We survey and inspect the deep seabed for search and salvage clients, and hired vehicles cost us whole seasons. We need our own untethered, self-guided survey vehicle.

1. Two vehicles a year.
2. Work at 6000 m.
3. Cover 250 km at 1 m/s on one charge, and hold 1.5 m/s when asked.
4. Stop, hover and turn on the spot over a find.
5. Carry our instruments: lamp, camera, Doppler log and bottom profiler looking down (196 mm flanges), two side-scan arrays of 620 x 74 mm, finder electrodes and a water probe. Their weight in water may change by 30 kg between campaigns.
6. Travel in a standard 20-foot container (5.867 m inside). No more than 1.1 m wide, 1.4 m high and 2800 kg in air.
7. Lift from our crane by two slings with 4.75 t shackles, at 2 g and up to 15° off plumb. Take a tow line's snatch of 10 kN at the bow, up to 30° off the axis.
8. Come up by itself if power or control fails. One jammed part may delay that by a week at most. It must flash on the surface for a week.
9. The crew handles it wet: switched off, nothing outside the energy store may carry its main voltage.
10. Recharge without opening it. Any sealed unit must come out on deck with hand tools.
11. Build cost under EUR 900,000 without our instruments, with under EUR 15,000 of dedicated tooling.
12. We are a marine engineering works with machining, welding, sheet metal, plastics, printing and electronics benches. Outside suppliers cover castings, forgings, mouldings, extrusions, composites, springs, rubber, coatings and subsea components.

---

**What the brief amounts to**

- At 6000 m the sea presses with 61 MPa.
- With a 0.9 m body and a drag coefficient of 0.3, drag is 0.5 x 1025 x v² x 0.636 x 0.3: 98 N at 1 m/s and 220 N at 1.5 m/s.
- I design for 2500 kg in air. At 2 g each of two slings takes 2500 x 9.81 x 2 / 2 = 24.5 kN, rounded to 25 kN upright.

**1. Keep little dry, and let the rest flood**

One dry hull of 900 mm would need a wall of about 90 mm in aluminium. It would weigh 643 kg per metre and displace 652 kg, which leaves nothing to carry batteries. So only what must stay dry gets a pressure housing. The body floods, and epoxy syntactic foam of 0.57 g/cm³ gives both the lift (455 kg per cubic metre) and the shape.

**2. Seven small housings in 7075-T6**

The tubes are 220 mm outside and 176 mm inside. The equivalent stress at the bore is 1.73 x 61 x 110² / (110² - 88²) = 293 MPa. Reckoned with the 20 mm wall under the saddle flats it is 314 MPa, against a yield of 460. Titanium would resist corrosion better, but the cost aim rules it out, so the housings are hard anodised and carry zinc anodes. Four hold batteries, one control, one payload and one the motor drivers. Each cap has two O-rings with backup rings.

**3. Energy**

Sixteen bought modules of 1.9 kWh make 30.4 kWh, four in series per housing, at 118 V. At 1 m/s propulsion takes 98 W / (0.45 x 0.917) = 237 W, with the slant of the stern shafts, and about 160 W of electronics takes 175 W through the converter. That gives 74 h, or 265 km.

**4. Steering without moving fins**

One large propeller with steerable fins loses its grip when the vehicle stops, and item 4 asks it to hover. Four fixed stern thrusters stand in an upright cross, and three more lie in tunnels: two upright near the ends, one across the bow.

The stern shafts follow the tail cone at 23.5°. This costs 8% of thrust, but a side thruster's turning lever about mid-length grows from 0.31 to 1.35 m. At 1.5 m/s each must give 220 / (4 x 0.917) = 60 N. I estimate 185 N static at 1200 rpm, to be tested.

The fixed fins reach 577 mm from the axis. Upright and level they would make the vehicle 1154 mm wide, over the limit. Set at 45° they stay within the hull's width.

**5. One thruster, seven times**

A dry motor pod would put 61 MPa on the end of a 17 mm shaft: 13.8 kN of thrust on the bearings. Filled with oil, 0.3 bar above the sea, the same area bears 7 N. Each pod therefore has its own small compensator and a single lip seal.

A frameless motor drives the propeller directly with 5 N m, 8 N m at peak. A 7203 bearing pair takes thrust both ways. Its driver gives 118 V x 6 A = 708 W for 628 W at the shaft. The barrel and its ends are turned; the bronze propellers are investment cast, since their twisted blades would be slow to mill.

**6. A square frame inside the round body**

Four 120 x 120 x 15 angles in 6061-T6 form a 510 mm square, welded to laser-cut plates. The flat faces give every body block of foam a seat and leave room for housings two abreast. The frame carries all lifting and towing, so the foam bears only itself and its fittings.

**7. Lifting and towing**

Two 48 mm posts of 42CrMo4 stand 105 mm deep in 78 x 120 mm beams, which bear up under the upper angles. At 15° the side pull is 25 x tan 15° = 6.7 kN, 453 mm above the beam. Bending and pull together give 295 MPa, against a yield of 650.

At the bow a 100 mm tube with a 15 mm wall carries the towing eye. Four gussets brace it for 260 mm. Where it leaves them, 5 kN on a 262 mm lever gives about 20 MPa with the pull.

**8. Going down and coming up**

Pumped ballast fails just when power does. Instead, two 46 kg steel weights each pull 40 kg in water. With both it dives, with one it runs nearly level, and with neither it rises.

A straight weight would keep the same 8 mm of play all the way down its well, where mud or a tilt could hold it. So the weights widen downward from 195 to 205 mm, and their wells with them: the gap grows as soon as the weight moves, to 13 mm as it leaves the hull. The well's upper end is 211 mm wide, so a bottom block still passes over a hung weight.

Each hangs on a lever held shut by a 400 N magnet on a 120 mm arm: 48 N m. The weight (392 N in water x 24 mm) and a spring plunger (45 N x 171 mm) push it open with 17.1 N m, so loss of current is enough. A galvanic link in each hanger parts after five days if a lever sticks. Deck pins hold the levers while the current is off.

**9. Foam in blocks, without moulds**

For two vehicles a year moulds don't pay. Twenty-eight body blocks and four tail blocks are routed from glued stock. Pockets and wells run square to each body block's flat inner face, and the weights' tapered wells open toward the cutter, so two set-ups finish the routing. The body blocks' bolts are M10 in 17 mm holes with disc springs, because the foam shrinks at depth. The nose is thin ASA formed over one male tool.

**10. Wiring**

- Power runs along the port side and most signals along the starboard side, with wet-mate plugs. An oil-filled box on each side joins them.
- A two-pole contactor in each battery housing cuts the main voltage at its source.
- A watchdog board drops both weights on a leak, low oil in either box or a silent computer.
- The charge socket is sunk in the port side.

**Making**

- Frame: angle, bar and tube sawn, plates laser-cut, all welded in a jig; holes that place other parts are drilled afterwards.
- Housings, pods and shafts: turned. Saddles, yokes and pylons: milled.
- Bought: motors, bearings, seals, modules, connectors, compensators, magnets, links and instruments.

**Assembly**

1. Weld and paint the frame; stand the lifting posts.
2. Build and test thrusters and housings on the bench.
3. Fit the tail frame, thrusters, then fins.
4. Fit lower saddles and the driver housing, then batteries, lowered in at the top, middle saddles, upper housings and yokes.
5. Fit boxes, trim lead, releases, sensors and harness.
6. Fit tail blocks and nose, then the body blocks, plugging their fittings as they go on.

To reach a battery, the crew removes the top and side blocks, lifts the harness out of its slots, and takes off the upper housing and the middle saddles; a hoist then lifts the battery in toward the middle and out at the top, where its 220 mm pass the 270 mm between the upper angles. It mustn't come out or go in sideways, where the hoist's line can't follow. So it is also built in from the top: down the middle to 200 mm above its seat, where it clears its neighbour by 16 mm, then across and down.

**Check against the brief**

- Two a year: not shown until shop hours and delivery times are added up; only the nose, the rubber bands and the castings need shaped tooling.
- 6000 m: to be tested under pressure; the tubes are stressed to 314 of 460 MPa.
- 250 km: 265 km calculated, but without the cells' loss in the cold or the power to hold down up to 12 kg of lift (118 N) at depth, so it isn't shown. The lead must be set for the working depth and the range reckoned again; to be tested. 1.5 m/s: to be tested.
- Hover and turn: to be tested. All seven drives at 6 A would draw 42 A, and the controller holds the bus to 40.
- Instruments: all have places. By removing or adding lead plates on studs, an estimated 50 kg more or 40 kg less of instruments in water can be balanced; to be tested. It must be weighed afloat before each campaign.
- Container: met, 5800 mm long, with only 67 mm to spare. Width 952 mm over the electrodes and height 1189 mm over the posts: met.
- Mass: 2500 kg is the design figure; to be weighed.
- Lift: met in the posts, at 295 of 650 MPa; their sockets and the frame's welds are to be proof-tested. Tow: the tube is met at 20 MPa, against a yield of about 115 beside its welds; the joint is to be tested, because the eye's bolts clamp through 6 mm of plastic and their torque needs checking.
- Return: the release has 17.1 N m to open it, and the links limit the delay from a jammed lever to five days; to be tested. They don't help a weight that sticks in its well: with it the vehicle stays 10 kg heavy near the surface, so item 8 is open until that is ruled out. Both widen downward, so that the 8 mm of play all round grows as soon as the weight moves; before the vehicle's release they must be drop-tested tilted and with mud in the gap. The links must be renewed for every dive. The beacon's own cell is rated for ten days.
- Main voltage when off: the pack contactors cut it at the source. How fast the motor drivers' capacitors then lose their charge must be measured, and a bleed resistor added if they are slow.
- Charging closed: met. Hand-tool service: met, though a battery change is slow, and its housing needs a hoist: four modules of 11 kg and about 48 kg of tube, caps and small parts make 92 kg.
- Cost and tooling: not costed; both must be added up from quotes before release. Aluminium housings, routed foam and one thruster design serve them.

design.py (build123d, millimetres) builds the pieces and their assembly, and ends with product, the parts list, where each made piece names the folder of its shop programs. Part 1 of 4:

FILE: design.py
"""Klavesin-1R: a free-flooding survey vehicle for 6000 m. Foam shells on a welded frame, anodised housings, seven thrusters."""
import functools
import math

from build123d import *


# Hull. X runs forward from the end of the tail eye; heights count from the hull's axis.
HULL_R = 450
CAP_X, TAIL_X, SHOULDER_X, NOSE_START, NOSE_X = 100, 200, 1300, 5080, 5700
CONE_ANGLE, SHOULDER_R, NOSE_AXIS, NOSE_WALL = 23.5, 1400, 625, 6
SEAMS = [830, 1300, 1686, 2175, 2972, 3843, 4820, 5240]
BOTTOM_SEAMS = [*SEAMS[:4], 2715, *SEAMS[5:]]
LONG_GAP, CROSS_GAP = 8, 3
# The foam shrinks 0.7% at depth: a shell's end bolts move 3.2 in their holes, and their disc springs follow it by 1.
BOLT_Y, BOLT_HOLE, BOLT_POCKET, WASHER_D, WASHER_T, WELL_GAP = 150, 17, 35, 28, 6, 3
TOP_BOLTS = [1062, 1457, 1736, 2127, 2229, 2615, 2816, 3177, 3427, 3801, 3893, 4260, 4586, 4990]
SIDE_BOLTS = [1062, 1370, 1546, 1936, 2425, 2706, 2930, 3010, 3352, 3618, 4080, 4754, 5020]
LINE_EYES, CORD_EYES = [1062, 1736, 2615, 3801, 4260, 4990], [4260, 4586]
BOLT_FLOOR, EYE_FLOOR, EYE_RING, TAPER_DROP = 394, 415, 25, 20
TIE_POCKET, TIE_FLOOR, TIE_D, TIE_T, TIE_SEAT = 92, 428, 70, 10, 5
SLOTS, SLOT_WIDTH, SLOT_FLOOR = [1665, 4342], 46, 405
ARRAY_X, ARRAY_Y, ARRAY_FLOOR, ARRAY_BOLTS, ARRAY_LEAD = (3420, 4040), (116, 190), 385, [3618, 3950], (3480, 128)
BAND_X, BAND_WIDTH, BAND_T, BAND_ANGLES, BAND_SCREWS = 4482, 116, 3, (58, 133), (40, 2.5)
HOOD_X, HOOD_LENGTH, HOOD_WIDTH, HOOD_TOP, HOOD_R, HOOD_WALL, HOOD_SCREWS = 3115, 260, 144, 534, 44, 4, (95, 63)
# A fitting's stem goes through the foam to a sprung nut, whose 17.3 core passes the socket, and a peg clocks it. Its plug and two turns of slack lead lie in the nut's pocket
STEM, STEM_HOLE, STEM_POCKET, STEM_SEAT, STEM_NUT, STEM_PEG, SLACK_R = 20, 21, 76, 353, (50, 4, 20), (19, 6, 10), 26
MICRO_D, MICRO_PLUG = 15.5, 25  # micro wet-mate socket with its plug
INSERT, INSERT_LENGTH, HOOD_INSERT_SINK, BAND_INSERT_SINK = 12, 22, 6, 0.5  # M6 inserts in the foam
# Fittings on stems: x, y, diameter of the pocket, height of its floor.
FITTINGS = {"Acoustic transducer": (2735, 0, 80, 440), "Satellite antenna": (2895, 0, 76, 440), "Water probe": (HOOD_X, 0, 52, 440),
            "Magnetic switch": (4722, 0, 52, 442), "Beacon": (4885, 0, 92, 442), "Depth sensor": (5140, 0, 84, 428), "Radio antenna": (4890, -100, 52, 425)}
ELECTRODES, ELECTRODE_POCKET, ELECTRODE_FLOOR = [2045, 4000], 62, 442
# Sensors that look down: x, diameter
SENSORS = {"Lamp": (2030, 80), "Camera": (2540, 110), "Doppler log": (3400, 140), "Profiler": (3960, 140)}
SENSOR_FLANGE, SENSOR_PCD, SENSOR_PILOT, SENSOR_PLATE = 196, 172, 40, (200, 12)
FORMER_BORE, FORMER_PCD, SONAR_Z, SONAR_D, SONAR_H, SONAR_STEM = 130, 430, -150, 70, 80, 32
# Four gussets lead a tow line's snatch from the nose post into the corners of the frame, at 30 MPa. The former's slots clear them and their welds
GUSSET_T, GUSSET_REACH, GUSSET_LENGTH, GUSSET_TOE, GUSSET_SLOT, TOW_PULL, TOW_ANGLE = 10, 315, 260, 14, 32, 10000, 30
CHARGE_SOCKET, HAND_HOLE_D, HAND_HOLE_DROP = (3250, 0, 62, 400), 110, 60  # in the port side

# Frame. It is welded in a jig; holes that place other parts are drilled and reamed afterwards
CORE, LEG, LEG_T = 255, 120, 15
INNER, OPENING, WELD_GAP = CORE - LEG_T, CORE - LEG, 0.1  # plates are dressed to this gap in the welding jig
FLANGE_T, FRAME_T, WINDOW = 12, 15, 212
FRAME_START, FRAME_END = SEAMS[0] + FLANGE_T, SEAMS[-1]
CROSS_FRAMES = [1320, 1572, 2790, 3155, 4267, 4825]  # each stands beside the shell bolts, whose tips pass the longerons
FLANGE_BOLTS = [(a * u, b * v) for u, v in ((200, 90), (90, 200)) for a in (1, -1) for b in (1, -1)]
FLANGE_DOWELS, BEAM, BEAM_H, ANODE_Z = [(140, -60), (-140, 60)], 78, 120, -232
# Lead trims it level, with its weight 26 mm under its lift. At 6000 m the denser sea, less what the foam shrinks, adds 22 kg of lift. It dives bow first, 50 kg heavy
# at the surface and 28 at depth, runs without the bow weight from 10 kg heavy in the shallows to 12 light at depth, and rises without both, 52 kg light at depth and 30 at the surface.
# The studs take twelve plates each: 50 kg less in water or 40 more with the trim kept level, in steps of 0.8. It is weighed afloat before each campaign
TRIM_PIECES = {"Trim plate": (20, 3350), "Trim shim": (5, 840)}  # thickness, grams
TRIM_STACKS = {1457: (4, 1), 4460: (8, 3)}  # x, and plates and shims a side
TRIM_SIZE, TRIM_Y, TRIM_PITCH, TRIM_STUD = (200, 75), 195, 140, 270
# Lifting posts. At 2 g with the sling 15 degrees off plumb, a post bears 295 MPa where it leaves its beam, against a yield of 650.
# The socket is bell-mouthed to follow the post as it bends, and bears 110 MPa against 240; the beam's nearest weld is 110 away.
POSTS, POST_D, POST_THREAD, POST_TOP, POST_HEAD, POST_TANG, SHACKLE_HOLE = [1650, 4340], 48, 36, 739, 62, 26, 26
POST_SOCKET, POST_FOOT, POST_KEY, SLING_ANGLE = 105, CORE - BEAM_H - 35, (190, 21, 24), 15  # the key is a flat: height, distance from the axis, length
POST_BELL = (0.2, 30)  # how much wider the socket's mouth is, and how deep that runs
POST_GAP = 40  # the aft post's well lies at a seam, and is opened to it under the collar
POST_FLARE, POST_RING, POST_NECK, POST_FLATS, COLLAR_D, COLLAR_H = 505, POST_D + 10, (535, 643), 655, 96, 32
# Tunnels: x, and the angle of the axis from upright.
TUNNELS, TUNNEL_D, TUNNEL_WALL, TUNNEL_HALF = [(1457, 0), (4485, 0), (4700, 270)], 200, 5, 436
CHEEK_LENGTH, CHEEK_T, TUNNEL_POD_Z, TUNNEL_SPOT = 140, 10, -110, 104.5

# Tail
SPINE_D, SPINE_WALL, WEB_T, LUG_T = 100, 15, 8, 10
SPINE_SPOT_D, SPINE_SPOT_DEPTH = 12, 2.5  # spot faces square to the tail shells' slanted screws, which keep 12 of thread
FIN_T, FIN_EDGE, FIN_CORNER, FIN_TIP_R, FIN_SINK, FIN_ROOT, FIN_TIP, FIN_TONGUE = 16, 6, 12, 577, 4, (280, 701), (100, 458), (430, 600)
FIN_BOLTS, FIN_DOWELS = [(525, 80), (655, 80), (580, 115), (630, 135)], [(560, 75), (620, 80)]
TAIL_SHELL_DEPTH, TAIL_SCREW_X, TAIL_SCREW_SINK, TAIL_POCKET, TAIL_LEAD, TAIL_LEAD_HOLE = 115, 237, 16, 18, (-22, 62), 20
FRONT_SCREW_X, BRACKET = 755, (20, 30, 25)  # the bracket's overhang, width and height
# At depth a tail shell draws in 4 toward its aft screw. Its front hole and pocket lie ahead of their screw, and leave it 5.5 that way and 1.5 the other
FRONT_SCREW_HOLE, FRONT_HOLE_LEAD = 15, 2
M8_WASHER_T, M12_WASHER_T, WIDE_WASHER_T, SPRING_T = 1.6, 2.5, 2, 4  # ISO 7089, ISO 7093 and a pair of disc springs
NOTCH_Z, NOTCH_LENGTH, NOTCH_R = 201, 272, 30
EYE_D, EYE_BORE, EYE_WIDTH, EYE_FLANGE, EYE_FLANGE_T, EYE_PCD, EYE_PILOT = 76, 46, 30, 104, 12, 85, 20

# Thruster. Z runs forward along the shaft from the barrel's aft end, X points to the pylon.
POD_D, POD_AT, POD_FLAT, BARREL, HEAD_END, DOME_Z = 90, (243, 314), 43.5, 158, 198, 217
BELL_D, BELL_LENGTH, BELL_SPIGOT, BELL_PCD, END_WALL = 76, 19, 56, 66, 30
BELL_FLANGE, BELL_NOSE, RING_ANODE_PITCH = 10, 44, 62  # a zinc ring fills out the bell, and keeps lines from the shaft
STATOR_D, STATOR_Z, WINDING, ROTOR_D, ROTOR_Z = 70, (44, 120), 12, 40, (42, 141)
HEAD_FACE, HEAD_PCD, HEAD_THREAD, HEAD_BOSS, POD_SCREW_ANGLES = 146, 80, 64, 12, (60, 180, 300)
CAP_BORE, CAP_FLOOR, CAP_ROOM, CAP_VENT, BELLOWS, BELLOWS_STEM, OIL_WAY, OIL_PLUG_Z = 62.4, 50, 47, 222, (56, 28), 12, 6, 36  # each pod's own compensator lies in its flooded cap
JOURNAL, THRUST_D, THRUST_W, SEAL_D, SEAL_W, SEAL_Z, ROTOR_SEAT = 17, 40, 24, 28, 7, (-9, -2), 18  # 7203 pair and one 17x28x7 seal
ROTOR_PLAY, ROTOR_KEY, ROTOR_KEY_Z, ROTOR_KEY_SINK, ROTOR_KEY_RISE = 0.04, 6, 60, 3.5, 2.8  # the rotor slides on by hand over a DIN 6885 key, and is bonded
TIMING_Z, TIMING_SCREW, TIMING_DOG, TIMING_NOTCH = 100, 10, (4, 3), (4.1, 2)  # a dog-point screw in the stator's notch times it to the Hall board
SIGHT_HOLE, LEVEL_PIN = 8, (5, 22)  # the compensator's level pin stands in the cap's tip, and sinks as oil is lost
POD_BOLTS, POD_DOWEL, POD_LEAD, HALL_D, HALL_BORE, HALL_PITCH = (168, 188), 70, 138, 62, 29, 50  # the front bearing passes through the Hall board
POD_PORT, POD_PORT_PITCH, POD_PLUG, LEAD_BORE, LEAD_D = 11.11, 1.27, 22, 17, 8  # 7/16-20 UNF; the lead is moulded into the pod's connector, and the 15.5 plug at its far end passes every hole on its way
PROP_PITCH, BLADES, BLADE_EDGE, BLADE_FILLET, HUB_D, HUB_Z, PROP_SEAT = 170, 4, 1.4, 2, 50, (-52, -20), 12
BLADE_SECTIONS = [(20, 28, 8), (40, 40, 6.5), (60, 53, 5), (76, 52, 3.8), (88, 38, 2.8), (94, 16, 2.2)]  # radius, chord, thickness
KEY, KEY_LENGTH, KEY_Z, KEY_SINK, KEY_RISE, SPINNER = 4, 20, -35, 2.5, 1.8, 32  # DIN 6885 key
PYLON_T, PYLON_SWEEP, PYLON_CHORD, PYLON_EDGE, SKIN = 24, 16, (49, 274), 8, 180
PYLON_LAP, PYLON_END, PYLON_ROW, PYLON_BOLTS, PYLON_DOWELS = 185, 235, 213, (112, 216, 256, 298), (236, 277)
CHANNEL, CHANNEL_R, CHANNEL_FLOOR = (124, 203), 4.5, 9
STRUT_START, STRUT_GROOVE = 50, 10  # the lead lies in the groove while the strut slides down its tunnel

# Pressure housings of 7075-T6, which yields at 460 MPa. In 61 MPa of sea the bore bears 293 MPa and a cap 290 at its middle port;
# a tube collapses at 109 MPa, reckoned with the wall under its flats
TUBE_D, TUBE_BORE, SEAT_D, LONG_TUBE, SHORT_TUBE = 220, 176, 178, 900, 330
CAP_FLANGE, CAP_SPIGOT, CAP_PCD, CAP_SCREWS, CAP_TAP, CAP_GROOVES, GROOVE_D, GROOVE_W, BACKUP_T = 25, 40, 200, 6, 17, (-13, -27), 169.4, 8, 1.7
PORT_THREAD, PORT_PITCH, PORT_LENGTH, PLUG = 15.875, 25.4 / 18, 20, 45  # 5/8-18 UNF
PORT_PCD, PORT_ANGLES, CAP_ANODE, VALVE_H = 120, [-45 + 270 * k / 7 for k in range(8)], (0, -60), 16
PORT_END, LOOM_H, LOOM_PITCH = CAP_FLANGE - PORT_LENGTH, 80, 4
RACK_PCD, MODULE, MANAGER, SLIDE_T, BOARD_T, STANDOFF = 150, 190, 30, 12, 1.6, 30
# Disc springs in the slide disc keep a battery stack pressed as its plastic cases shrink and grow on the tie rods. Each nut is set to the springs' fitted length at 20 C
TIE_ROD, STACK_SPRING_D, STACK_FITTED, STACK_WASHER_D, STACK_WASHER_T, STACK_POCKET = 828, 18, 12.5, 20, 1.5, (21, 9)
TRAY_LENGTH, TRAY_WIDTH, TRAY_T, TRAY_Y, TRAY_LIP, TRAY_TAB, TRAY_HOLES = 780, 120, 4, -62, 22, (40, 52), (20, 42)
STATIONS, UNIT_LENGTH, UNIT_WIDTH, UNIT_HOLE = [110 + 100 * k for k in range(7)], 80, 72, 44
DRIVER_D, DRIVER_BORE, EMERGENCY_SIZE = 170, 50, 100
FUSE_BLOCK, FUSE_BLOCK_Y, FUSE_SEAT, FUSE_RECESS = (44, 72, 15), -14, 7, 8
# Sockets of a driver board: x and y of pin 1, the step from pin to pin, and the height of the mated plug.
DRIVER_SOCKETS = {"Bus": (-42, -24, 3.96, 16.5), "Motor": (42, -8, -3.96, 16.5), "Hall lead": (44, -50, 2.5, 10), "RS485": (-52, -52, 2.5, 10)}
# Sockets of the emergency board: x and y of pin 1, its turn, and the unit or port that its lead comes from.
EMERGENCY_SOCKETS = {"Battery": (-40, 29, 270, "Emergency battery"), "24 V rail": (-40, 16, 270, "Converter"), "Computer": (-40, -22, 270, "Control computer"),
                     "Magnetic switch": (-29, 40, 0, "emergency trunk"), "Level and latch": (-40, 2, 270, "emergency trunk"), "Coil": (29, 40, 180, "Contactor"),
                     "Mid": (40, 27, 90, "emergency trunk"), "Bow": (40, -29, 90, "emergency trunk"), "Beacon": (29, -40, 180, "emergency trunk"),
                     "Modem": (9, -41, 0, "link"), "Packs": (40, -6, 90, "battery signal")}
BATTERY_Y, BATTERY_Z, UPPER_Z, MID_X, DRIVER_X = 126, -120, 105, 3010, 970
SADDLES, DRIVER_SADDLES, SADDLE_T, SADDLE_SPLIT, SADDLE_SCREW_Y = [1935, 2410, 3610, 4065], [1030, 1240], 40, 2, 205
SADDLE_HALF, TOWER_TOP, YOKE_HALF, YOKE_SCREW_Y, YOKE_SHOULDER, TWIN_SEAT = INNER - 3, 148, 133, 124, 47, -48
# A land in each seat lies in a flat across the tube: both lands clock the housing, and the first stops it lengthwise.
FLAT_DEPTH, FLAT_PLAY, FIRST_SADDLE = 2, 0.5, 305
BAY_ENDS = {-1: SADDLES[1] + FIRST_SADDLE, 1: SADDLES[2] - FIRST_SADDLE}
# Cable lanes along the hull: those that end in a junction box, and those that pass under it.
LANES = [(y, z) for z in (76, 92, 108, 124) for y in (170, 186)]
LOW_LANES = [(y, z) for z in (62, 46) for y in (154, 170, 186, 202)]
BUS_D, FEED_D, BUS_WIRE, FEED_WIRE = 12, 10, 5, 4  # cables of 2 x 6 and 2 x 4 mm2, and their single wires
CABLE_SLOT, LEAK_PROBE, LEAK_Y = (213, 38), (14, 8, 3), -78
BOX_SIZE, BOX_Y, BOX_SCREW = (200, 96, 160), 188, 70
# A box has a socket for each cable, with room round it for fingers and a locking sleeve: 35 apart on the ends, 55 or more on the inboard face
END_SOCKETS = [(y, z) for z in (95, 130, 165, 200) for y in (158, 193)]
BOX_COLUMNS, BOX_ROWS = (-65, 0, 65), (105, 162, 217)
# For each box: its side, its sockets on the aft and the fore end, and column and row of the large and the micro sockets on its inboard face.
BOXES = {"Power box": (1, (0, 1), {"battery bus": (0, 0), "battery 1": (1, 0), "battery 2": (1, 1), "battery 3": (2, 0), "battery 4": (2, 1)}, {"battery signal": (0, 1)}),
         "Junction box": (-1, (2, 8), {"emergency trunk": (0, 0), "sensor trunk": (0, 1), "electrode trunk": (2, 1)},
                          {"middle release": (1, 0), "middle level": (1, 1), "Water probe": (1, 2), "Doppler log": (2, 0)})}

# Ballast releases. Heights count from the top of the release plate
RELEASES, RELEASE_SIZE, RELEASE_SCREW = [3050, 4975], (140, 470, 10), (50, 190)
# Weights and wells widen downward, so the play grows as soon as a weight moves. A well's upper end still passes over the hung weight by 3 when its shell goes on
WEIGHT_D, WEIGHT_H, WEIGHT_PLAY, WEIGHT_GAP, WEIGHT_LUG, LUG_SLOT = (195, 205), 190, 8, 6, (40, 8, 98), (14, 18, 80)
# Each weight hangs from its lug by a corrodible link, which parts after five days in the sea whatever the lever does
LINK_POCKET, LINK_STUD, LINK_WAIST, LINK_FORK, LINK_PIN, LUG_FOOT = (50, 60), (12, 20), 14, (22, 20, 34), 11, 24
PIVOT, LEVER_T, ARM_H, LEVER_TIP, LEVER_SWING, MAGNET_Y, MAGNET_D, MAGNET_H, ARMATURE_T = (24, 54), 10, 18, 234, 80, 144, 50, 38, 8
CLEVIS_SIZE, CLEVIS_Y, CLEVIS_SCREW, CLEVIS_FLOOR = (40, 30, 68), 25, 11, 10
# The toe lands on a buffer in the clevis, so far from its tip, before the lever is upright: the lever then falls shut again
BUFFER_D, BUFFER_BORE, BUFFER_REACH = 16, 8, 5
TIP_HOLE = 12  # room in the release plate for the tips of the bottom shell's bolts
KICKER_Y, KICKER_D = 195, 16  # its 45 N part the armature with 64 N, three times what the dead magnet still holds
# On deck a pin through the port longeron lies on a rest screw in the lever's tip, so the armature stays on its magnet without current.
# Its grip is the leg's thickness: the balls lock right behind the leg, while its nose covers the screw.
DECK_PIN, DECK_PIN_GRIP, DECK_PIN_NOSE, DECK_PIN_BALL, DECK_PIN_HANDLE, DECK_PIN_WELL, DECK_PIN_DRAW = 12, LEG_T, 19, 4, 185, 30, 260
DECK_PIN_Z = RELEASE_SIZE[2] - INNER + MAGNET_H + ARMATURE_T + ARM_H + DECK_PIN / 2  # from the hull's axis
# With the magnet on, the rest screw is set to a feeler gauge under the pin, and locked by its nut. The lever's tip is stepped down round it
REST_SCREW, REST_Y, REST_PLAY, TIP_STEP = (5, 25), 226, 0.1, (18, 4)
COMPENSATOR_Y, COMPENSATOR_H, COMPENSATOR_SCREW, LEVEL_SOCKET = -165, 170, 30, 33

EDGE_BREAK = 0.5  # chamfer on turned edges that a hand meets
PITCHES = {3: 0.5, 4: 0.7, 5: 0.8, 6: 1, 8: 1.25, 10: 1.5, 12: 1.75, 16: 2, 20: 2.5}
CLEARANCE = {3: 3.4, 4: 4.5, 5: 5.5, 6: 6.6, 8: 9, 10: 11, 12: 13.5}
STANDING, HANGING = (Align.CENTER, Align.CENTER, Align.MIN), (Align.CENTER, Align.CENTER, Align.MAX)
SIN, COS, TAN = (f(math.radians(CONE_ANGLE)) for f in (math.sin, math.cos, math.tan))
CONE_END = SHOULDER_X - SHOULDER_R * SIN
X, Y, Z = Vector(1, 0, 0), Vector(0, 1, 0), Vector(0, 0, 1)


def hull_r(x):
    if x < CONE_END:
        return HULL_R - SHOULDER_R * (1 - COS) - (CONE_END - x) * TAN
    if x < SHOULDER_X:
        return HULL_R - SHOULDER_R + math.sqrt(SHOULDER_R ** 2 - (SHOULDER_X - x) ** 2)
    return HULL_R * math.sqrt(1 - (max(x - NOSE_START, 0) / NOSE_AXIS) ** 2)


def nose_inside(x):
    return (HULL_R - NOSE_WALL) * math.sqrt(1 - ((x - NOSE_START) / (NOSE_AXIS - NOSE_WALL)) ** 2)


def polar(d, angles):
    return [(d / 2 * math.cos(math.radians(a)), d / 2 * math.sin(math.radians(a))) for a in angles]


def corners(x, y):
    return [(a * x, b * y) for a in (1, -1) for b in (1, -1)]


def facing(way, *points):
    """Places at these points whose Z points that way."""
    return [Plane(origin=p, z_dir=way).location for p in points]


def level(z, points, way=Z):
    return facing(way, *[(x, y, z) for x, y in points])


def outline(*points, plane=Plane.XY):
    with BuildSketch(plane) as sketch:
        with BuildLine():
            Polyline(*points, close=True)
        make_face()
    return sketch.sketch


def half(*points):
    """The half section of a round piece, from (diameter, z) corners."""
    return outline(*[(d / 2, z) for d, z in points], plane=Plane.XZ)


def holes(places, d, depth):
    if places:
        with Locations(*places):
            Cylinder(d / 2, depth, align=HANGING, mode=Mode.SUBTRACT)


def tapped(places, size, length, pitch=None):
    """Blind threads, drilled two pitches deeper."""
    pitch = pitch or PITCHES[size]
    holes(places, size, length)
    holes(places, round(size - pitch + 0.001, 1), length + 2 * pitch)


def countersunk(places, size, depth):
    holes(places, CLEARANCE[size], depth)
    with Locations(*places):
        Cone(size / 2, 1.12 * size, 0.62 * size, align=HANGING, mode=Mode.SUBTRACT)


FORMER_SCREWS = polar(FORMER_PCD, range(0, 360, 90))
COLLAR_SCREWS = [Rot(0, 0, angle) * facing(X, (COLLAR_D / 2, 0, 9))[0] for angle in (90, 210, 330)]
EYE_HOLES = polar(EYE_PCD, range(45, 360, 90))
CAP_HOLES = polar(CAP_PCD, range(0, 360, 360 // CAP_SCREWS))
RACK_HOLES = polar(RACK_PCD, (90, 210, 330))
SENSOR_HOLES = polar(SENSOR_PCD, range(45, 360, 90))
TAIL_LEADS = [tuple((Rot(0, 0, 90 * k) * Pos(*TAIL_LEAD)).position)[:2] for k in range(4)]
PORTS = polar(PORT_PCD, PORT_ANGLES) + [(0, 0)]
CAP_PORTS = {"blind": [(0, 0)], "battery": [(0, 0)], "port": PORTS}  # the blind cap has no leads, only a relief valve
POD_PLACE = Pos(POD_AT[0], 0, POD_AT[1]) * Rot(0, 90 - CONE_ANGLE, 0)
TAIL_PLANE = Plane(origin=(TAIL_X, 0, hull_r(TAIL_X)), x_dir=(COS, 0, SIN), z_dir=(-SIN, 0, COS))
FACES = {"Top": 0, "Starboard": 90, "Bottom": 180, "Port": 270}
HANDED = (2, 5, 6, 7)  # rings whose side shells carry a slot, an array, a band or a hand hole


# ---- Shells. Each lies with its outside toward +Z.

@functools.cache
def hull():
    with BuildPart() as body:
        with BuildSketch():
            with BuildLine():
                Polyline((NOSE_START, HULL_R), (SHOULDER_X, HULL_R))
                RadiusArc((SHOULDER_X, HULL_R), (CONE_END, hull_r(CONE_END)), -SHOULDER_R)
                Polyline((CONE_END, hull_r(CONE_END)), (CAP_X, hull_r(CAP_X)), (CAP_X, 0), (NOSE_START, 0), (NOSE_START, HULL_R))
            make_face()
            with Locations((NOSE_START, 0)):
                Ellipse(NOSE_AXIS, HULL_R)
            Rectangle(NOSE_X, HULL_R + 1, align=Align.MIN, mode=Mode.INTERSECT)
        revolve(axis=Axis.X)
    return body.part.rotate(Axis.X, -90)


def sector(floor, gap, start):
    """The quarter round +Z, above a floor and less half a seam on each side."""
    inset, top = gap / math.sqrt(2), HULL_R + 50
    return outline((floor - inset, floor), (top - inset, top), (inset - top, top), (inset - floor, floor), plane=Plane.YZ.offset(start))


def shell_span(face, ring):
    seams = BOTTOM_SEAMS if face == "Bottom" else SEAMS
    return seams[ring - 1] + CROSS_GAP / 2, seams[ring] - CROSS_GAP / 2


def shell_bolts(face):
    """x, y, height of the seat and kind of every bolt in a row of shells."""
    down = {"Starboard": -1, "Port": 1}.get(face)
    rows = [(x, y) for x in (SIDE_BOLTS if down else TOP_BOLTS) for y in (BOLT_Y, -BOLT_Y)]
    if down:
        rows += [(x, down * BOLT_Y) for x in ARRAY_BOLTS if x not in SIDE_BOLTS]
    eyes = [(x, BOLT_Y) for x in LINE_EYES] + [(x, -BOLT_Y) for x in CORD_EYES] if face == "Top" else []
    return [(x, y, (EYE_FLOOR if (x, y) in eyes else BOLT_FLOOR) - TAPER_DROP * (x < SHOULDER_X),
             ("Eye bolt" if (x, y) in eyes else "Shell bolt") + " short" * (x < SHOULDER_X)) for x, y in rows]


def band_screws(side):
    """Places on the hull's skin, in the frame of a side shell whose lower edge lies toward side."""
    return [Rot(-side * (a - 90), 0, 0) * Pos(BAND_X + x, 0, HULL_R) for a in (BAND_ANGLES[0] + BAND_SCREWS[1], BAND_ANGLES[1] - BAND_SCREWS[1])
            for x in (-BAND_SCREWS[0], BAND_SCREWS[0])]


def shell_fittings(face):
    """Name and pocket of every fitting on a stem in a row of shells."""
    electrodes = [("Electrode", (x, 0, ELECTRODE_POCKET, ELECTRODE_FLOOR)) for x in ELECTRODES]
    return {"Top": list(FITTINGS.items()), "Bottom": [], "Starboard": electrodes, "Port": electrodes + [("Charge socket", CHARGE_SOCKET)]}[face]


def shell_features(face, ring):
    """What is cut into one shell, by kind."""
    start, end = shell_span(face, ring)
    down, bolts, well = {"Starboard": -1, "Port": 1}.get(face), shell_bolts(face), TUNNEL_D + 2 * (TUNNEL_WALL + WELL_GAP)
    cuts = dict(holes=[(x, y, BOLT_HOLE) for x, y, *_ in bolts], pockets=[(x, y, BOLT_POCKET, z) for x, y, z, _ in bolts], hollows=[], recesses=[], screws=[], drops=[],
                stems=[spot for _, spot in shell_fittings(face)], wells=[(x, 0, well) for x, angle in TUNNELS if bool(angle) == bool(down)])
    if face == "Top":
        cuts["holes"] += [(x, 0, BOLT_HOLE) for x in SADDLES]
        cuts["pockets"] += [(x, 0, TIE_POCKET, TIE_FLOOR) for x in SADDLES]
        cuts["wells"] += [(x, 0, POST_HEAD + 4) for x in POSTS]  # the shell lifts off over the post's head
        cuts["screws"] += [(HOOD_X + x, y) for x, y in corners(*HOOD_SCREWS)]
    elif face == "Bottom":
        cuts["drops"] += [(x, 0, INNER + WEIGHT_GAP) for x in RELEASES]  # from the height of the weight's top
        cuts["wells"] += [(x, 0, d + 2 * WELL_GAP) for x, d in SENSORS.values()]
        cuts["hollows"] += [(x, 0, SENSOR_FLANGE + 2 * WELL_GAP, 23) for x, _ in SENSORS.values()]
    else:
        cuts["holes"] += [(ARRAY_LEAD[0], down * ARRAY_LEAD[1], BOLT_HOLE)]
        cuts["recesses"] += [(x - SLOT_WIDTH / 2, x + SLOT_WIDTH / 2 + 20 * (x + SLOT_WIDTH > end), 0, down * CORE, SLOT_FLOOR) for x in SLOTS if start < x < end]
        cuts["recesses"] += [(ARRAY_X[0] - 2, ARRAY_X[1] + 2, down * (ARRAY_Y[0] - 1), down * (CORE + 10), ARRAY_FLOOR)] * (start < ARRAY_X[1] and end > ARRAY_X[0])
        cuts["pockets"] = [p for p in cuts["pockets"] if not (p[0] in ARRAY_BOLTS and p[1] * down > 0)]
    if face == "Port":  # a hand lifts each release lever while its weight is hung
        cuts["wells"] += [(x, y, d) for x in RELEASES for y, d in ((HAND_HOLE_DROP, HAND_HOLE_D), (-DECK_PIN_Z, DECK_PIN_WELL))]
    cuts = {kind: [c for c in found if kind == "recesses" or start < c[0] < end] for kind, found in cuts.items()}
    cuts["wells"] += [(end, 0, POST_GAP) for x in POSTS if face == "Top" and 0 < end - x < COLLAR_D / 2]
    cuts["pockets"] += cuts["stems"]
    cuts["hollows"] += [(x, y, STEM_POCKET, STEM_SEAT - CORE) for x, y, *_ in cuts["stems"]]
    cuts["pegs"] = [Pos(x + STEM_PEG[0], y, floor) for x, y, _, floor in cuts["stems"]]
    cuts["inserts"] = level(HULL_R, cuts["screws"]) + (band_screws(down) if down and start < BAND_X < end else [])
    return cuts


def recess_sketch(x0, x1, y0, y1, floor):
    with BuildSketch(Plane.XY.offset(floor)) as sketch:
        with Locations(((x0 + x1) / 2, (y0 + y1) / 2)):
            RectangleRounded(x1 - x0, abs(y1 - y0), 9)
    return sketch.sketch


def shell_blank(face, ring):
    start, end = shell_span(face, ring)
    with BuildPart() as blank:
        extrude(sector(CORE, LONG_GAP, start), end - start, dir=X)
        add(hull(), mode=Mode.INTERSECT)
    return blank.part


def make_shell(face, ring):
    cuts, top = shell_features(face, ring), HULL_R + 1
    with BuildPart() as shell:
        add(shell_blank(face, ring))
        for x, y, d in cuts["holes"] + cuts["wells"] + [(x, y, STEM_HOLE) for x, y, *_ in cuts["stems"]]:
            holes([Pos(x, y, top)], d, top)
        for x, y, floor in cuts["drops"]:
            foot, spread = WEIGHT_D[0] / 2 + WEIGHT_PLAY, (WEIGHT_D[1] - WEIGHT_D[0]) / 2 / WEIGHT_H
            with Locations((x, y, floor)):
                Cone(foot, foot + spread * (top - floor), top - floor, align=STANDING, mode=Mode.SUBTRACT)
        for x, y, d, floor in cuts["pockets"]:
            holes([Pos(x, y, top)], d, top - floor)
        holes(cuts["pegs"], STEM_PEG[1] + 0.5, STEM_PEG[2] + 2)
        for x, y, d, depth in cuts["hollows"]:
            holes([Pos(x, y, CORE + depth)], d, depth)
        for recess in cuts["recesses"]:
            extrude(recess_sketch(*recess), top - recess[-1], dir=Z, mode=Mode.SUBTRACT)
        tapped(cuts["inserts"], INSERT, INSERT_LENGTH + 10)
    return shell.part


def tail_shell_blank():
    """A quarter of the tail cone, with the cone's crown line along X."""
    with BuildPart() as blank:
        extrude(sector(SPINE_D / 2, WEB_T + 1, TAIL_X + 1), SEAMS[0] - TAIL_X - 1, dir=X)
        add(hull(), mode=Mode.INTERSECT)
        split(bisect_by=TAIL_PLANE.offset(-TAIL_SHELL_DEPTH), keep=Keep.TOP)
        for side in (1, -1):  # notches round the pylons
            with BuildSketch(Plane(Rot(45 * side, 0, 0) * POD_PLACE * Plane.YZ.offset(SKIN - 20).location)):
                with Locations((side * (PYLON_T / 2 + 1.5 - NOTCH_R), NOTCH_Z)):
                    SlotOverall(NOTCH_LENGTH, 2 * NOTCH_R, rotation=90)
            extrude(amount=200, mode=Mode.SUBTRACT)
    return blank.part.transform_shape(TAIL_PLANE.forward_transform)


FIN_SLOT = ((FIN_ROOT[1] - FIN_ROOT[0]) / COS + 8, FIN_T + 2, (sum(FIN_ROOT) / 2 - TAIL_X) / COS - FIN_SINK * SIN)  # length, width, middle
TAIL_SCREW_AT, FRONT_SCREW_AT = ((x - TAIL_X) / COS for x in (TAIL_SCREW_X, FRONT_SCREW_X))
TAIL_SHELL_HOLES = [(TAIL_SCREW_AT, CLEARANCE[8], TAIL_POCKET), (FRONT_SCREW_AT + FRONT_HOLE_LEAD, FRONT_SCREW_HOLE, BOLT_POCKET)]


def make_tail_shell():
    with BuildPart() as shell:
        add(tail_shell_blank())
        with BuildSketch():
            with Locations((FIN_SLOT[2], 0)):
                SlotOverall(*FIN_SLOT[:2])
        extrude(amount=TAIL_SHELL_DEPTH + 1, both=True, mode=Mode.SUBTRACT)
        for x, d, pocket in TAIL_SHELL_HOLES:
            holes([Pos(x, 0, 1)], d, TAIL_SHELL_DEPTH + 2)
            holes([Pos(x, 0, 1)], pocket, TAIL_SCREW_SINK + 1)
    return shell.part


def nose_dome(inset, below):
    """The nose along Z from its seam, so much under the skin."""
    with BuildPart() as dome:
        with BuildSketch(Plane.XZ):
            with Locations((0, NOSE_START - FRAME_END)):
                Ellipse(HULL_R - inset, NOSE_AXIS - inset)
            with Locations((0, -below)):
                Rectangle(HULL_R, NOSE_X - FRAME_END - inset + below, align=Align.MIN, mode=Mode.INTERSECT)
        revolve(axis=Axis.Z)
    return dome.part


def make_nose_fairing():
    with BuildPart() as nose:
        add(nose_dome(0, 0))
        add(nose_dome(NOSE_WALL, 1), mode=Mode.SUBTRACT)
        holes(level(NOSE_X - FRAME_END, EYE_HOLES), CLEARANCE[8], 2 * NOSE_WALL)
        holes(level(NOSE_X - FRAME_END, [(0, 0)]), EYE_PILOT + 0.5, 2 * NOSE_WALL)
    return nose.part


def make_nose_former():
    with BuildPart() as former:  # centres the fairing's rim and carries the sonar
        Cylinder(int(nose_inside(FRAME_END + FRAME_T) - 1), FRAME_T, align=STANDING)
        holes([Pos(0, 0, FRAME_T)], FORMER_BORE, FRAME_T)
        with BuildSketch():
            for angle in (45, 135):
                SlotCenterToCenter(2 * GUSSET_REACH, GUSSET_SLOT, rotation=angle)
        extrude(amount=FRAME_T, mode=Mode.SUBTRACT)
        holes([Pos(0, SONAR_Z, FRAME_T)], STEM, FRAME_T)
        holes(level(FRAME_T, FORMER_SCREWS), CLEARANCE[10], FRAME_T)
    return former.part


def make_hood():
    with BuildPart() as hood:
        for inset, mode in ((0, Mode.ADD), (HOOD_WALL, Mode.SUBTRACT)):
            with BuildSketch(Plane.YZ):
                foot, crown = HOOD_WIDTH / 2 - 4.5 * inset, HOOD_TOP - HOOD_R
                (y, z), = polar(2 * (HOOD_R - inset), [28])
                with BuildLine():
                    ThreePointArc((-y, crown + z), (0, HOOD_TOP - inset), (y, crown + z))
                    Polyline((y, crown + z), (foot, HULL_R), (foot, HULL_R - 10), (-foot, HULL_R - 10), (-foot, HULL_R), (-y, crown + z))
                make_face()
            extrude(amount=HOOD_LENGTH / 2, both=True, mode=mode)
        Cylinder(HULL_R, HOOD_LENGTH, rotation=(0, 90, 0), mode=Mode.SUBTRACT)
        holes(level(HOOD_TOP, corners(*HOOD_SCREWS)), CLEARANCE[6], HOOD_TOP)
        holes(level(HOOD_TOP, corners(*HOOD_SCREWS)), 12, HOOD_TOP - HULL_R)
    return hood.part


def make_band():
    with BuildPart() as band:
        with BuildSketch(Plane.XZ):
            with Locations((0, HULL_R)):
                Rectangle(BAND_WIDTH, BAND_T, align=(Align.CENTER, Align.MIN))
        revolve(axis=Axis.X, revolution_arc=BAND_ANGLES[1] - BAND_ANGLES[0])
        holes([Rot(90 - BAND_ANGLES[0], 0, 0) * Pos(-BAND_X, 0, 0) * p * Pos(0, 0, BAND_T + 1) for p in band_screws(-1)], CLEARANCE[6], BAND_T + 2)
    return band.part


def make_tie_disc():
    with BuildPart() as tie:
        revolve(half((CLEARANCE[10], 0), (TIE_D, 0), (TIE_D, TIE_T - 2), (TIE_D - 4, TIE_T), (24, TIE_T), (24, TIE_SEAT), (CLEARANCE[10], TIE_SEAT)), Axis.Z)
    return tie.part


def make_lifting_post():
    eye, seat, shank = POST_TOP - POST_HEAD / 2, CORE - POST_SOCKET, POST_D - 0.1
    with BuildPart() as post:  # the step to its thread lies on the floor of the beam's socket, where it isn't bent
        revolve(half((0, POST_FOOT), (POST_THREAD - 5, POST_FOOT), (POST_THREAD, POST_FOOT + 2.5), (POST_THREAD, seat), (shank - 2, seat), (shank, seat + 1),
                     (shank, POST_FLARE), (POST_RING, POST_FLARE + 5), (POST_RING, POST_NECK[0] - EDGE_BREAK), (POST_RING - 2 * EDGE_BREAK, POST_NECK[0]),
                     (POST_D, POST_NECK[0]), (POST_D, POST_NECK[1]), (POST_HEAD - 2 * EDGE_BREAK, POST_NECK[1]), (POST_HEAD, POST_NECK[1] + EDGE_BREAK), (POST_HEAD, POST_TOP), (0, POST_TOP)), Axis.Z)
        with Locations((POST_KEY[1], 0, POST_KEY[0])):
            Box(POST_D, POST_D, POST_KEY[2], align=(Align.MIN, Align.CENTER, Align.CENTER), mode=Mode.SUBTRACT)
        with Locations(*[(0, side * (POST_TANG / 2 + 15), POST_FLATS) for side in (1, -1)]):
            Box(2 * POST_HEAD, 30, 100, align=STANDING, mode=Mode.SUBTRACT)
        with BuildSketch(Plane.XZ):
            with Locations((0, eye)):
                Rectangle(2 * POST_HEAD, POST_HEAD, align=(Align.CENTER, Align.MIN))
                Circle(POST_HEAD / 2 + 0.5, mode=Mode.SUBTRACT)
                Circle(SHACKLE_HOLE / 2)  # for a 4.75 t shackle
        extrude(amount=POST_HEAD, both=True, mode=Mode.SUBTRACT)
    return post.part


def make_post_collar():
    with BuildPart() as collar:
        revolve(half((POST_HEAD + 2, 0), (COLLAR_D, 0), (COLLAR_D, 18), (COLLAR_D - 20, COLLAR_H), (POST_HEAD + 2, COLLAR_H)), Axis.Z)
        holes(COLLAR_SCREWS, 6, 20)  # three set screws centre it on the post
    return collar.part


# ---- Frame

LONGERONS = {"Upper port longeron": 0, "Upper starboard longeron": 90, "Lower starboard longeron": 180, "Lower port longeron": 270}


def longeron_holes(name):
    """Threads, countersunk holes and reamed holes (place, size) of a longeron, which lies with its heel on the X axis and its legs along +Y and +Z."""
    threads = [(Rot(angle, 0, 0) * Pos(x, y, CORE), 10) for face, angle in FACES.items() for x, y, *_ in shell_bolts(face)]
    threads += [(facing(-Z, (at + x, y, -CORE))[0], 8) for at in TRIM_STACKS for x, y in corners(TRIM_PITCH / 2, TRIM_Y)]
    below = [(x, SADDLE_SCREW_Y, 10) for x in SADDLES + DRIVER_SADDLES] + [(x + side * RELEASE_SCREW[0], RELEASE_SCREW[1], 8) for x in RELEASES for side in (1, -1)]
    sunk = [(facing(-Z, (x, side * y, -CORE))[0], size) for x, y, size in below for side in (1, -1)]
    sunk += [(Pos(MID_X + x, y, CORE), 8) for x, y in corners(BOX_SCREW, BOX_Y)]
    pins = [(facing(Y, (x, CORE, DECK_PIN_Z))[0], DECK_PIN) for x in RELEASES]
    into = longeron_place(name).inverse()
    return [[(into * p, size) for p, size in found if max((into * p).position.Y, (into * p).position.Z) < LEG] for found in (threads, sunk, pins)]


def longeron_place(name):
    return Rot(LONGERONS[name], 0, 0) * Pos(0, CORE, CORE) * Rot(180, 0, 0)


def make_longeron(name):
    threads, sunk, pins = longeron_holes(name)
    with BuildPart() as beam:
        extrude(outline((0, 0), (LEG, 0), (LEG, LEG_T), (LEG_T, LEG_T), (LEG_T, LEG), (0, LEG), plane=Plane.YZ.offset(FRAME_START)), FRAME_END - FRAME_START, dir=X)
        for size in {s for _, s in threads}:
            holes([p for p, s in threads if s == size], size, LEG_T)
        holes([p for p, _ in pins], DECK_PIN, LEG_T)
        for size in {s for _, s in sunk}:
            countersunk([p for p, s in sunk if s == size], size, LEG_T)
    return beam.part


def frame_sketch(window=False):
    """A plate that fills the four longerons."""
    with BuildSketch() as sketch:
        Rectangle(2 * (INNER - WELD_GAP), 2 * (INNER - WELD_GAP))
        chamfer(sketch.vertices(), 8)
        for turn in (0, 90):
            Rectangle(2 * (OPENING - WELD_GAP), 2 * (CORE - 1), rotation=turn)
        if window:
            RectangleRounded(2 * WINDOW, 2 * WINDOW, 30, mode=Mode.SUBTRACT)
    return sketch.sketch


def make_cross_frame():
    with BuildPart() as frame:
        extrude(frame_sketch(True), FRAME_T)
        holes([Pos(0, ANODE_Z, FRAME_T)], 8, FRAME_T)
    return frame.part


def make_aft_bulkhead():
    with BuildPart() as plate:
        extrude(frame_sketch(), FRAME_T)
        holes(level(FRAME_T, FLANGE_BOLTS), CLEARANCE[10], FRAME_T)
        holes(level(FRAME_T, [(0, 0)]), 200, FRAME_T)
        holes(level(FRAME_T, FLANGE_DOWELS), 10, FRAME_T)
    return plate.part


def make_front_bulkhead():
    with BuildPart() as plate:
        extrude(frame_sketch(), FRAME_T)
        holes(level(FRAME_T, FORMER_SCREWS), 10, FRAME_T)
        holes(level(FRAME_T, [(0, 0), (0, SONAR_Z)]), 30, FRAME_T)
    return plate.part


NOSE_POST = NOSE_X - NOSE_WALL - FRAME_END


def make_nose_post():
    with BuildPart() as post:
        Cylinder(SPINE_D / 2, NOSE_POST, align=STANDING)
        holes([Pos(0, 0, NOSE_POST)], SPINE_D - 2 * SPINE_WALL, NOSE_POST)
        tapped(level(NOSE_POST, EYE_HOLES), 8, 21)
    return post.part


def make_nose_gusset():
    root = SPINE_D / 2
    with BuildPart() as gusset:  # its heel is cut away round the post's own weld
        extrude(outline((0, root + GUSSET_TOE), (GUSSET_TOE, root), (GUSSET_LENGTH, root), (GUSSET_LENGTH, root + GUSSET_TOE), (GUSSET_TOE, GUSSET_REACH), (0, GUSSET_REACH)), GUSSET_T, dir=Z)
    return gusset.part


POST_LOCK = facing(X, (BEAM / 2, 0, POST_KEY[0] - CORE))


def make_lift_beam():
    """Its ends reach under the longerons' upper legs, so it lifts them by bearing and is welded to both legs of each, and to nothing near its socket."""
    reach, tongue, lap = INNER - WELD_GAP, OPENING - WELD_GAP, -LEG_T - WELD_GAP
    with BuildPart() as beam:
        extrude(outline(*[(side * y, z) for side in (1, -1) for y, z in ((reach, -BEAM_H), (reach, lap), (tongue, lap), (tongue, 0))[::side]], plane=Plane.YZ), BEAM / 2, both=True)
        holes([Pos()], POST_D, POST_SOCKET)
        Cone(POST_D / 2, (POST_D + POST_BELL[0]) / 2, POST_BELL[1], align=HANGING, mode=Mode.SUBTRACT)
        holes([Pos()], POST_THREAD + 1, BEAM_H)
        holes(POST_LOCK, 10, BEAM / 2)
    return beam.part


def make_sensor_plate():
    with BuildPart() as plate:
        Box(SENSOR_PLATE[0], 2 * (OPENING - WELD_GAP), SENSOR_PLATE[1], align=STANDING)
        holes(level(SENSOR_PLATE[1], [(0, 0)]), SENSOR_PILOT, SENSOR_PLATE[1])
        holes(level(SENSOR_PLATE[1], SENSOR_HOLES), 8, SENSOR_PLATE[1])
    return plate.part


def make_tunnel_liner():
    outside = TUNNEL_D / 2 + TUNNEL_WALL
    with BuildPart() as liner:
        Cylinder(outside, 2 * TUNNEL_HALF)
        Cylinder(TUNNEL_D / 2, 2 * TUNNEL_HALF, mode=Mode.SUBTRACT)
        chamfer(liner.edges().filter_by(GeomType.CIRCLE), EDGE_BREAK)
        bolts = facing(X, *[(outside, 0, TUNNEL_POD_Z + z) for z in POD_BOLTS])
        holes(bolts, CLEARANCE[8], 10)
        holes(bolts, 16, outside - TUNNEL_SPOT)
        holes(facing(X, (outside, 0, TUNNEL_POD_Z + POD_LEAD)), LEAD_BORE, 10)
    return liner.part


def make_tunnel_cheek():
    with BuildPart() as cheek:
        with BuildSketch():
            with Locations((OPENING - WELD_GAP, 0)):
                Rectangle(50, CHEEK_LENGTH, align=(Align.MAX, Align.CENTER))
            Circle(TUNNEL_D / 2 + TUNNEL_WALL + WELD_GAP, mode=Mode.SUBTRACT)
        extrude(amount=CHEEK_T)
    return cheek.part


# ---- Tail

def make_tail_flange():
    with BuildPart() as flange:
        with BuildSketch():
            RectangleRounded(2 * (CORE - 2), 2 * (CORE - 2), 40)
        extrude(amount=FLANGE_T)
        holes(level(FLANGE_T, FLANGE_BOLTS), 10, FLANGE_T)
        holes(level(FLANGE_T, FLANGE_DOWELS), 10, FLANGE_T)
        holes(level(FLANGE_T, TAIL_LEADS + [(0, 0)]), TAIL_LEAD_HOLE, FLANGE_T)
    return flange.part


BRACKET_PLACE = TAIL_PLANE.location * Pos(FRONT_SCREW_AT, 0, -TAIL_SHELL_DEPTH)
BRACKET_REACH = (SEAMS[0] - BRACKET_PLACE.position.X) / COS  # from its screw to the tail flange


def make_tail_bracket():
    overhang, width, height = BRACKET
    with BuildPart() as bracket:  # carries the front of a tail shell
        extrude(outline((-overhang, 0), (-overhang, -height), (BRACKET_REACH - height * TAN, -height), (BRACKET_REACH, 0), plane=Plane.XZ), width / 2, both=True)
        holes([Pos()], 8, height)
    return bracket.part


SPINE_SCREWS = [Rot(45 + 90 * k, 0, 0) * TAIL_PLANE.location * Pos(TAIL_SCREW_AT, 0, M8_WASHER_T - TAIL_SCREW_SINK) for k in range(4)]
SPINE_SEAT = (math.hypot(*tuple(SPINE_SCREWS[0].position)[1:]) - SPINE_D / 2) / COS  # from a screw's head to the tube


def make_spine():
    with BuildPart() as spine:
        with BuildSketch(Plane.YZ.offset(TAIL_X)):
            Circle(SPINE_D / 2)
            Circle(SPINE_D / 2 - SPINE_WALL, mode=Mode.SUBTRACT)
        extrude(amount=SEAMS[0] - TAIL_X)
        tapped(facing(-X, *[(TAIL_X, y, z) for y, z in EYE_HOLES]), 8, 21)
        holes(SPINE_SCREWS, SPINE_SPOT_D, SPINE_SEAT + SPINE_SPOT_DEPTH)
        holes(SPINE_SCREWS, 8, 80)
    return spine.part


def on_web(x, z):
    """A point of the pod's frame, as station and radius."""
    p = (POD_PLACE * Pos(x, 0, z)).position
    return p.X, p.Z


WEB_BOLTS, WEB_DOWELS = ([on_web(PYLON_ROW, z) for z in row] for row in (PYLON_BOLTS, PYLON_DOWELS))

def make_tail_web():
    with BuildPart() as web:
        with BuildSketch():
            with BuildLine():
                Polyline((CONE_END, hull_r(CONE_END)), (TAIL_X + 1, hull_r(TAIL_X + 1)), (TAIL_X + 1, SPINE_D / 2), (SEAMS[0], SPINE_D / 2), (SEAMS[0], hull_r(SEAMS[0])))
                RadiusArc((SEAMS[0], hull_r(SEAMS[0])), (CONE_END, hull_r(CONE_END)), -SHOULDER_R)
            make_face()
            for depth, (aft, fore) in ((PYLON_LAP, (82, 320)), (PYLON_ROW + 5, CHANNEL)):
                add(outline(on_web(SKIN - 10, aft), on_web(depth, aft), on_web(depth, fore), on_web(SKIN - 10, fore)), mode=Mode.SUBTRACT)
            with BuildSketch(mode=Mode.SUBTRACT) as window:
                Polygon((490, 85), (790, 85), (790, 300), (490, 145), align=None)
                fillet(window.vertices(), 15)
        extrude(amount=WEB_T)
        holes(level(WEB_T, WEB_BOLTS), 8, WEB_T)
        holes(level(WEB_T, WEB_DOWELS), 6, WEB_T)
    return web.part


def make_fin_lug():
    foot = math.sqrt((SPINE_D / 2) ** 2 - (FIN_T / 2) ** 2)
    with BuildPart() as lug:
        extrude(outline((505, foot), (690, foot), *[(x, hull_r(x) - TAIL_SHELL_DEPTH / COS - 4) for x in (690, 505)]), LUG_T, dir=Z)
        holes(level(LUG_T, FIN_BOLTS), 8, LUG_T)
        holes(level(LUG_T, FIN_DOWELS), 6, LUG_T)
    return lug.part


FIN_RIM = [(FIN_ROOT[0], hull_r(FIN_ROOT[0]) - FIN_SINK), (FIN_TIP[0], FIN_TIP_R), (FIN_TIP[1], FIN_TIP_R), (FIN_ROOT[1], hull_r(FIN_ROOT[1]) - FIN_SINK)]


def make_fin():
    foot = SPINE_D / 2 + 3
    (aft, aft_foot), (fore, fore_foot) = (((x, hull_r(x) - FIN_SINK), (x + (hull_r(x) - FIN_SINK - foot) * TAN, foot)) for x in FIN_TONGUE)
    with BuildPart() as fin:
        extrude(outline(*FIN_RIM, fore, fore_foot, aft_foot, aft), FIN_T / 2, both=True)
        fillet(fin.edges().filter_by(Axis.Z).group_by(Axis.Y)[-1], FIN_CORNER)
        fillet([e for e in fin.edges() if abs(e.center().Z) > FIN_T / 4 and e.center().Y > hull_r(e.center().X) + 20], FIN_EDGE)
        fillet([e for e in fin.edges().filter_by(Axis.Z) if min(math.dist(tuple(e.center())[:2], p) for p in (aft, fore)) < 1], 3.5)
        holes(level(FIN_T / 2, FIN_BOLTS), CLEARANCE[8], FIN_T)
        holes(level(FIN_T / 2, FIN_DOWELS), 6, FIN_T)
    return fin.part


def make_tail_cap():
    length, spigot = TAIL_X - CAP_X, SPINE_D - 2 * SPINE_WALL - 0.5
    with BuildPart() as cap:
        revolve(half((0, 0), (2 * hull_r(CAP_X), 0), (2 * hull_r(TAIL_X - 4), length - 4), (2 * hull_r(TAIL_X - 4), length), (spigot, length), (spigot, length + 9), (spigot - 2, length + 10), (0, length + 10)), Axis.Z)
        holes(level(length, EYE_HOLES), CLEARANCE[8], length)
        holes([Pos(0, 0, length + 10)], EYE_PILOT, length + 10)
    return cap.part


EYE_CENTRE, EYE_NECK, EYE_BLEND = CAP_X - EYE_D / 2, 40, 8.5


def make_towing_eye():
    with BuildPart() as eye:
        revolve(half((0, -5), (EYE_PILOT - 2.1, -5), (EYE_PILOT - 0.1, -4), (EYE_PILOT - 0.1, 0), (EYE_FLANGE, 0), (EYE_FLANGE, EYE_FLANGE_T), (0, EYE_FLANGE_T)), Axis.Z)
        with BuildSketch(Plane.XZ) as ring:
            Rectangle(EYE_FLANGE - 10, EYE_FLANGE_T, align=(Align.CENTER, Align.MIN))
            Rectangle(EYE_NECK, EYE_CENTRE, align=(Align.CENTER, Align.MIN))
            with Locations((0, EYE_CENTRE)):
                Circle(EYE_D / 2)
                fillet([v for v in ring.vertices() if abs(abs(v.X) - EYE_NECK / 2) < 0.1 and v.Y > 1], EYE_BLEND)
                Circle(EYE_BORE / 2, mode=Mode.SUBTRACT)
        extrude(amount=EYE_WIDTH / 2, both=True)
        holes(level(EYE_FLANGE_T, EYE_HOLES), CLEARANCE[8], EYE_FLANGE_T)
    return eye.part


# ---- Thruster

def pod_flat():
    with Locations((POD_FLAT, 0, 0)):
        Box(10, POD_D, 4 * HEAD_END, align=(Align.MIN, Align.CENTER, Align.CENTER), mode=Mode.SUBTRACT)


def on_flat(*stations):
    return facing(X, *[(POD_FLAT, 0, z) for z in stations])


def make_pod_barrel():
    with BuildPart() as barrel:
        revolve(half((BELL_SPIGOT + 2, 0), (POD_D - 10, 0), (POD_D, 10), (POD_D, BARREL - 0.5), (POD_D - 1, BARREL), (STATOR_D + 2, BARREL), (STATOR_D, BARREL - 3), (STATOR_D, STATOR_Z[0]),
                     (STATOR_D - 3, STATOR_Z[0]), (STATOR_D - 3, END_WALL), (BELL_SPIGOT, END_WALL), (BELL_SPIGOT, 3)), Axis.Z)
        pod_flat()
        tapped(level(0, BELL_SCREWS, -Z), 4, 13.5)
        tapped(level(BARREL, polar(HEAD_PCD, POD_SCREW_ANGLES)), 4, 11)
        holes(on_flat(POD_DOWEL), 6, 5.5)
        holes(on_flat(POD_LEAD), POD_PORT, 12)
        holes(on_flat(OIL_PLUG_Z), 8, 12)
        holes(on_flat(TIMING_Z), 6, 12)
    return barrel.part


BELL_GROOVE, HEAD_GROOVE, RING_GROOVE = (8, 12), (HEAD_FACE + 3, HEAD_FACE + 7), (42.5, THRUST_W, THRUST_W + 1.85)  # 3 mm O-rings; DIN 472
BELL_SCREWS, RING_ANODE_SCREWS = polar(BELL_PCD, POD_SCREW_ANGLES), polar(RING_ANODE_PITCH, (90, 270))


def make_pod_bell():
    spigot, root, end = BELL_SPIGOT - 0.05, BELL_SPIGOT - 4.8, END_WALL - 1
    with BuildPart() as bell:
        revolve(half((JOURNAL + 1, -BELL_LENGTH), (BELL_NOSE - 1, -BELL_LENGTH), (BELL_NOSE, 0.5 - BELL_LENGTH), (BELL_NOSE, -BELL_FLANGE), (BELL_D, -BELL_FLANGE), (BELL_D, 0),
                     (spigot, 0), (spigot, BELL_GROOVE[0]), (root, BELL_GROOVE[0]),
                     (root, BELL_GROOVE[1]), (spigot, BELL_GROOVE[1]), (spigot, end - 1), (spigot - 2, end), (THRUST_D + 1, end), (THRUST_D, end - 0.5), (THRUST_D, RING_GROOVE[2]),
                     RING_GROOVE[::2], RING_GROOVE[:2], (THRUST_D, THRUST_W), (THRUST_D, 0), (THRUST_D - 6, 0), (THRUST_D - 6, SEAL_Z[1] + 1), (SEAL_D + 1, SEAL_Z[1] + 1),
                     (SEAL_D, SEAL_Z[1]), (SEAL_D, SEAL_Z[0]), (JOURNAL + 1, SEAL_Z[0])), Axis.Z)
        screws = level(-BELL_FLANGE, BELL_SCREWS, -Z)
        holes(screws, CLEARANCE[4], BELL_FLANGE)
        holes(screws, 7.5, 4.5)
        holes(level(-BELL_FLANGE, RING_ANODE_SCREWS, -Z), 4, BELL_FLANGE)
    return bell.part


def make_pod_head():
    spigot, root, boss = STATOR_D - 0.05, STATOR_D - 4.8, HEAD_END + HEAD_BOSS
    with BuildPart() as head:
        revolve(half((0, BARREL), (22, BARREL), (22, HEAD_FACE + 9), (28, HEAD_FACE + 9), (28, HEAD_FACE + 0.5), (29, HEAD_FACE), (spigot - 1.6, HEAD_FACE), (spigot, HEAD_FACE + 0.8),
                     (spigot, HEAD_GROOVE[0]), (root, HEAD_GROOVE[0]), (root, HEAD_GROOVE[1]), (spigot, HEAD_GROOVE[1]), (spigot, BARREL), (POD_D - 1, BARREL), (POD_D, BARREL + 0.5),
                     (POD_D, HEAD_END), (HEAD_THREAD - 2.2, HEAD_END), (HEAD_THREAD - 2.2, HEAD_END + 4), (HEAD_THREAD, HEAD_END + 4), (HEAD_THREAD, boss - 1), (HEAD_THREAD - 2, boss), (0, boss)), Axis.Z)
        pod_flat()
        screws = level(HEAD_END, polar(HEAD_PCD, POD_SCREW_ANGLES))
        holes(screws, CLEARANCE[4], HEAD_END - BARREL)
        holes(screws, 7.5, 4.5)
        tapped(on_flat(*POD_BOLTS), 8, 22)
        tapped(level(HEAD_FACE, polar(HALL_PITCH, (90, 270)), -Z), 3, 7.5)
        tapped([Pos(0, 0, boss)], BELLOWS_STEM, 12, 1)
        holes([Pos(0, 0, boss)], OIL_WAY, boss - BARREL)
    return head.part


CAP_VENT_HOLE = facing(X, (POD_D / 2, 0, CAP_VENT - HEAD_END))  # toward the pylon


def make_pod_cap():
    with BuildPart() as cap:
        Cylinder(POD_D / 2, DOME_Z - HEAD_END, align=STANDING)
        with Locations((0, 0, DOME_Z - HEAD_END)):
            Sphere(POD_D / 2, arc_size1=0, align=STANDING)
        revolve(half((0, 0), (CAP_BORE, 0), (CAP_BORE, CAP_ROOM - 7), (CAP_FLOOR, CAP_ROOM), (0, CAP_ROOM)), Axis.Z, mode=Mode.SUBTRACT)
        holes(facing(-Z, (0, 0, 0)), HEAD_THREAD, HEAD_BOSS + 3)
        holes(CAP_VENT_HOLE, 3, POD_D / 2)
        holes([Pos(0, 0, DOME_Z - HEAD_END + POD_D / 2)], SIGHT_HOLE, POD_D / 2)
    return cap.part


SHAFT_TIP, SHAFT_END, CLIP_GROOVE = HUB_Z[0] - 15, HEAD_FACE + 8, (16.2, -1.1)  # DIN 471
AFT_SEAT, FRONT_SEAT = JOURNAL + 0.01, 12.01  # m5 in the 7203 pair and the 6001
KEYWAYS = {"Key": (KEY, PROP_SEAT / 2 - KEY_SINK, KEY_Z), "Rotor key": (ROTOR_KEY, ROTOR_SEAT / 2 - ROTOR_KEY_SINK, ROTOR_KEY_Z)}  # width, floor, station


def make_propeller_shaft():
    seat, land = PROP_SEAT - 0.01, HUB_Z[0] + 1
    with BuildPart() as shaft:  # the hub bears on 90 mm2 of shoulder, with 85 MPa when the spinner has its 15 N m
        revolve(half((0, SHAFT_TIP), (8, SHAFT_TIP), (10, SHAFT_TIP + 1), (10, land - 3), (7.8, land - 3), (7.8, land), (seat - 1, land), (seat, land + 0.5), (seat, HUB_Z[1]),
                     (JOURNAL - 0.6, HUB_Z[1]), (AFT_SEAT, HUB_Z[1] + 1), (AFT_SEAT, CLIP_GROOVE[1]), CLIP_GROOVE, (CLIP_GROOVE[0], 0), (AFT_SEAT, 0), (AFT_SEAT, THRUST_W), (22, THRUST_W),
                     (22, ROTOR_Z[0]), (ROTOR_SEAT, ROTOR_Z[0]), (ROTOR_SEAT, ROTOR_Z[1]), (15, HEAD_FACE), (FRONT_SEAT, HEAD_FACE), (FRONT_SEAT, SHAFT_END - 0.5), (11, SHAFT_END), (0, SHAFT_END)), Axis.Z)
        for width, floor, z in KEYWAYS.values():
            with BuildSketch(Plane.YZ.offset(floor)):
                with Locations((0, z)):
                    SlotOverall(KEY_LENGTH, width, rotation=90)
            extrude(amount=width, mode=Mode.SUBTRACT)
    return shaft.part


def blade_angle(r):
    return math.degrees(math.atan(PROP_PITCH / (2 * math.pi * r)))
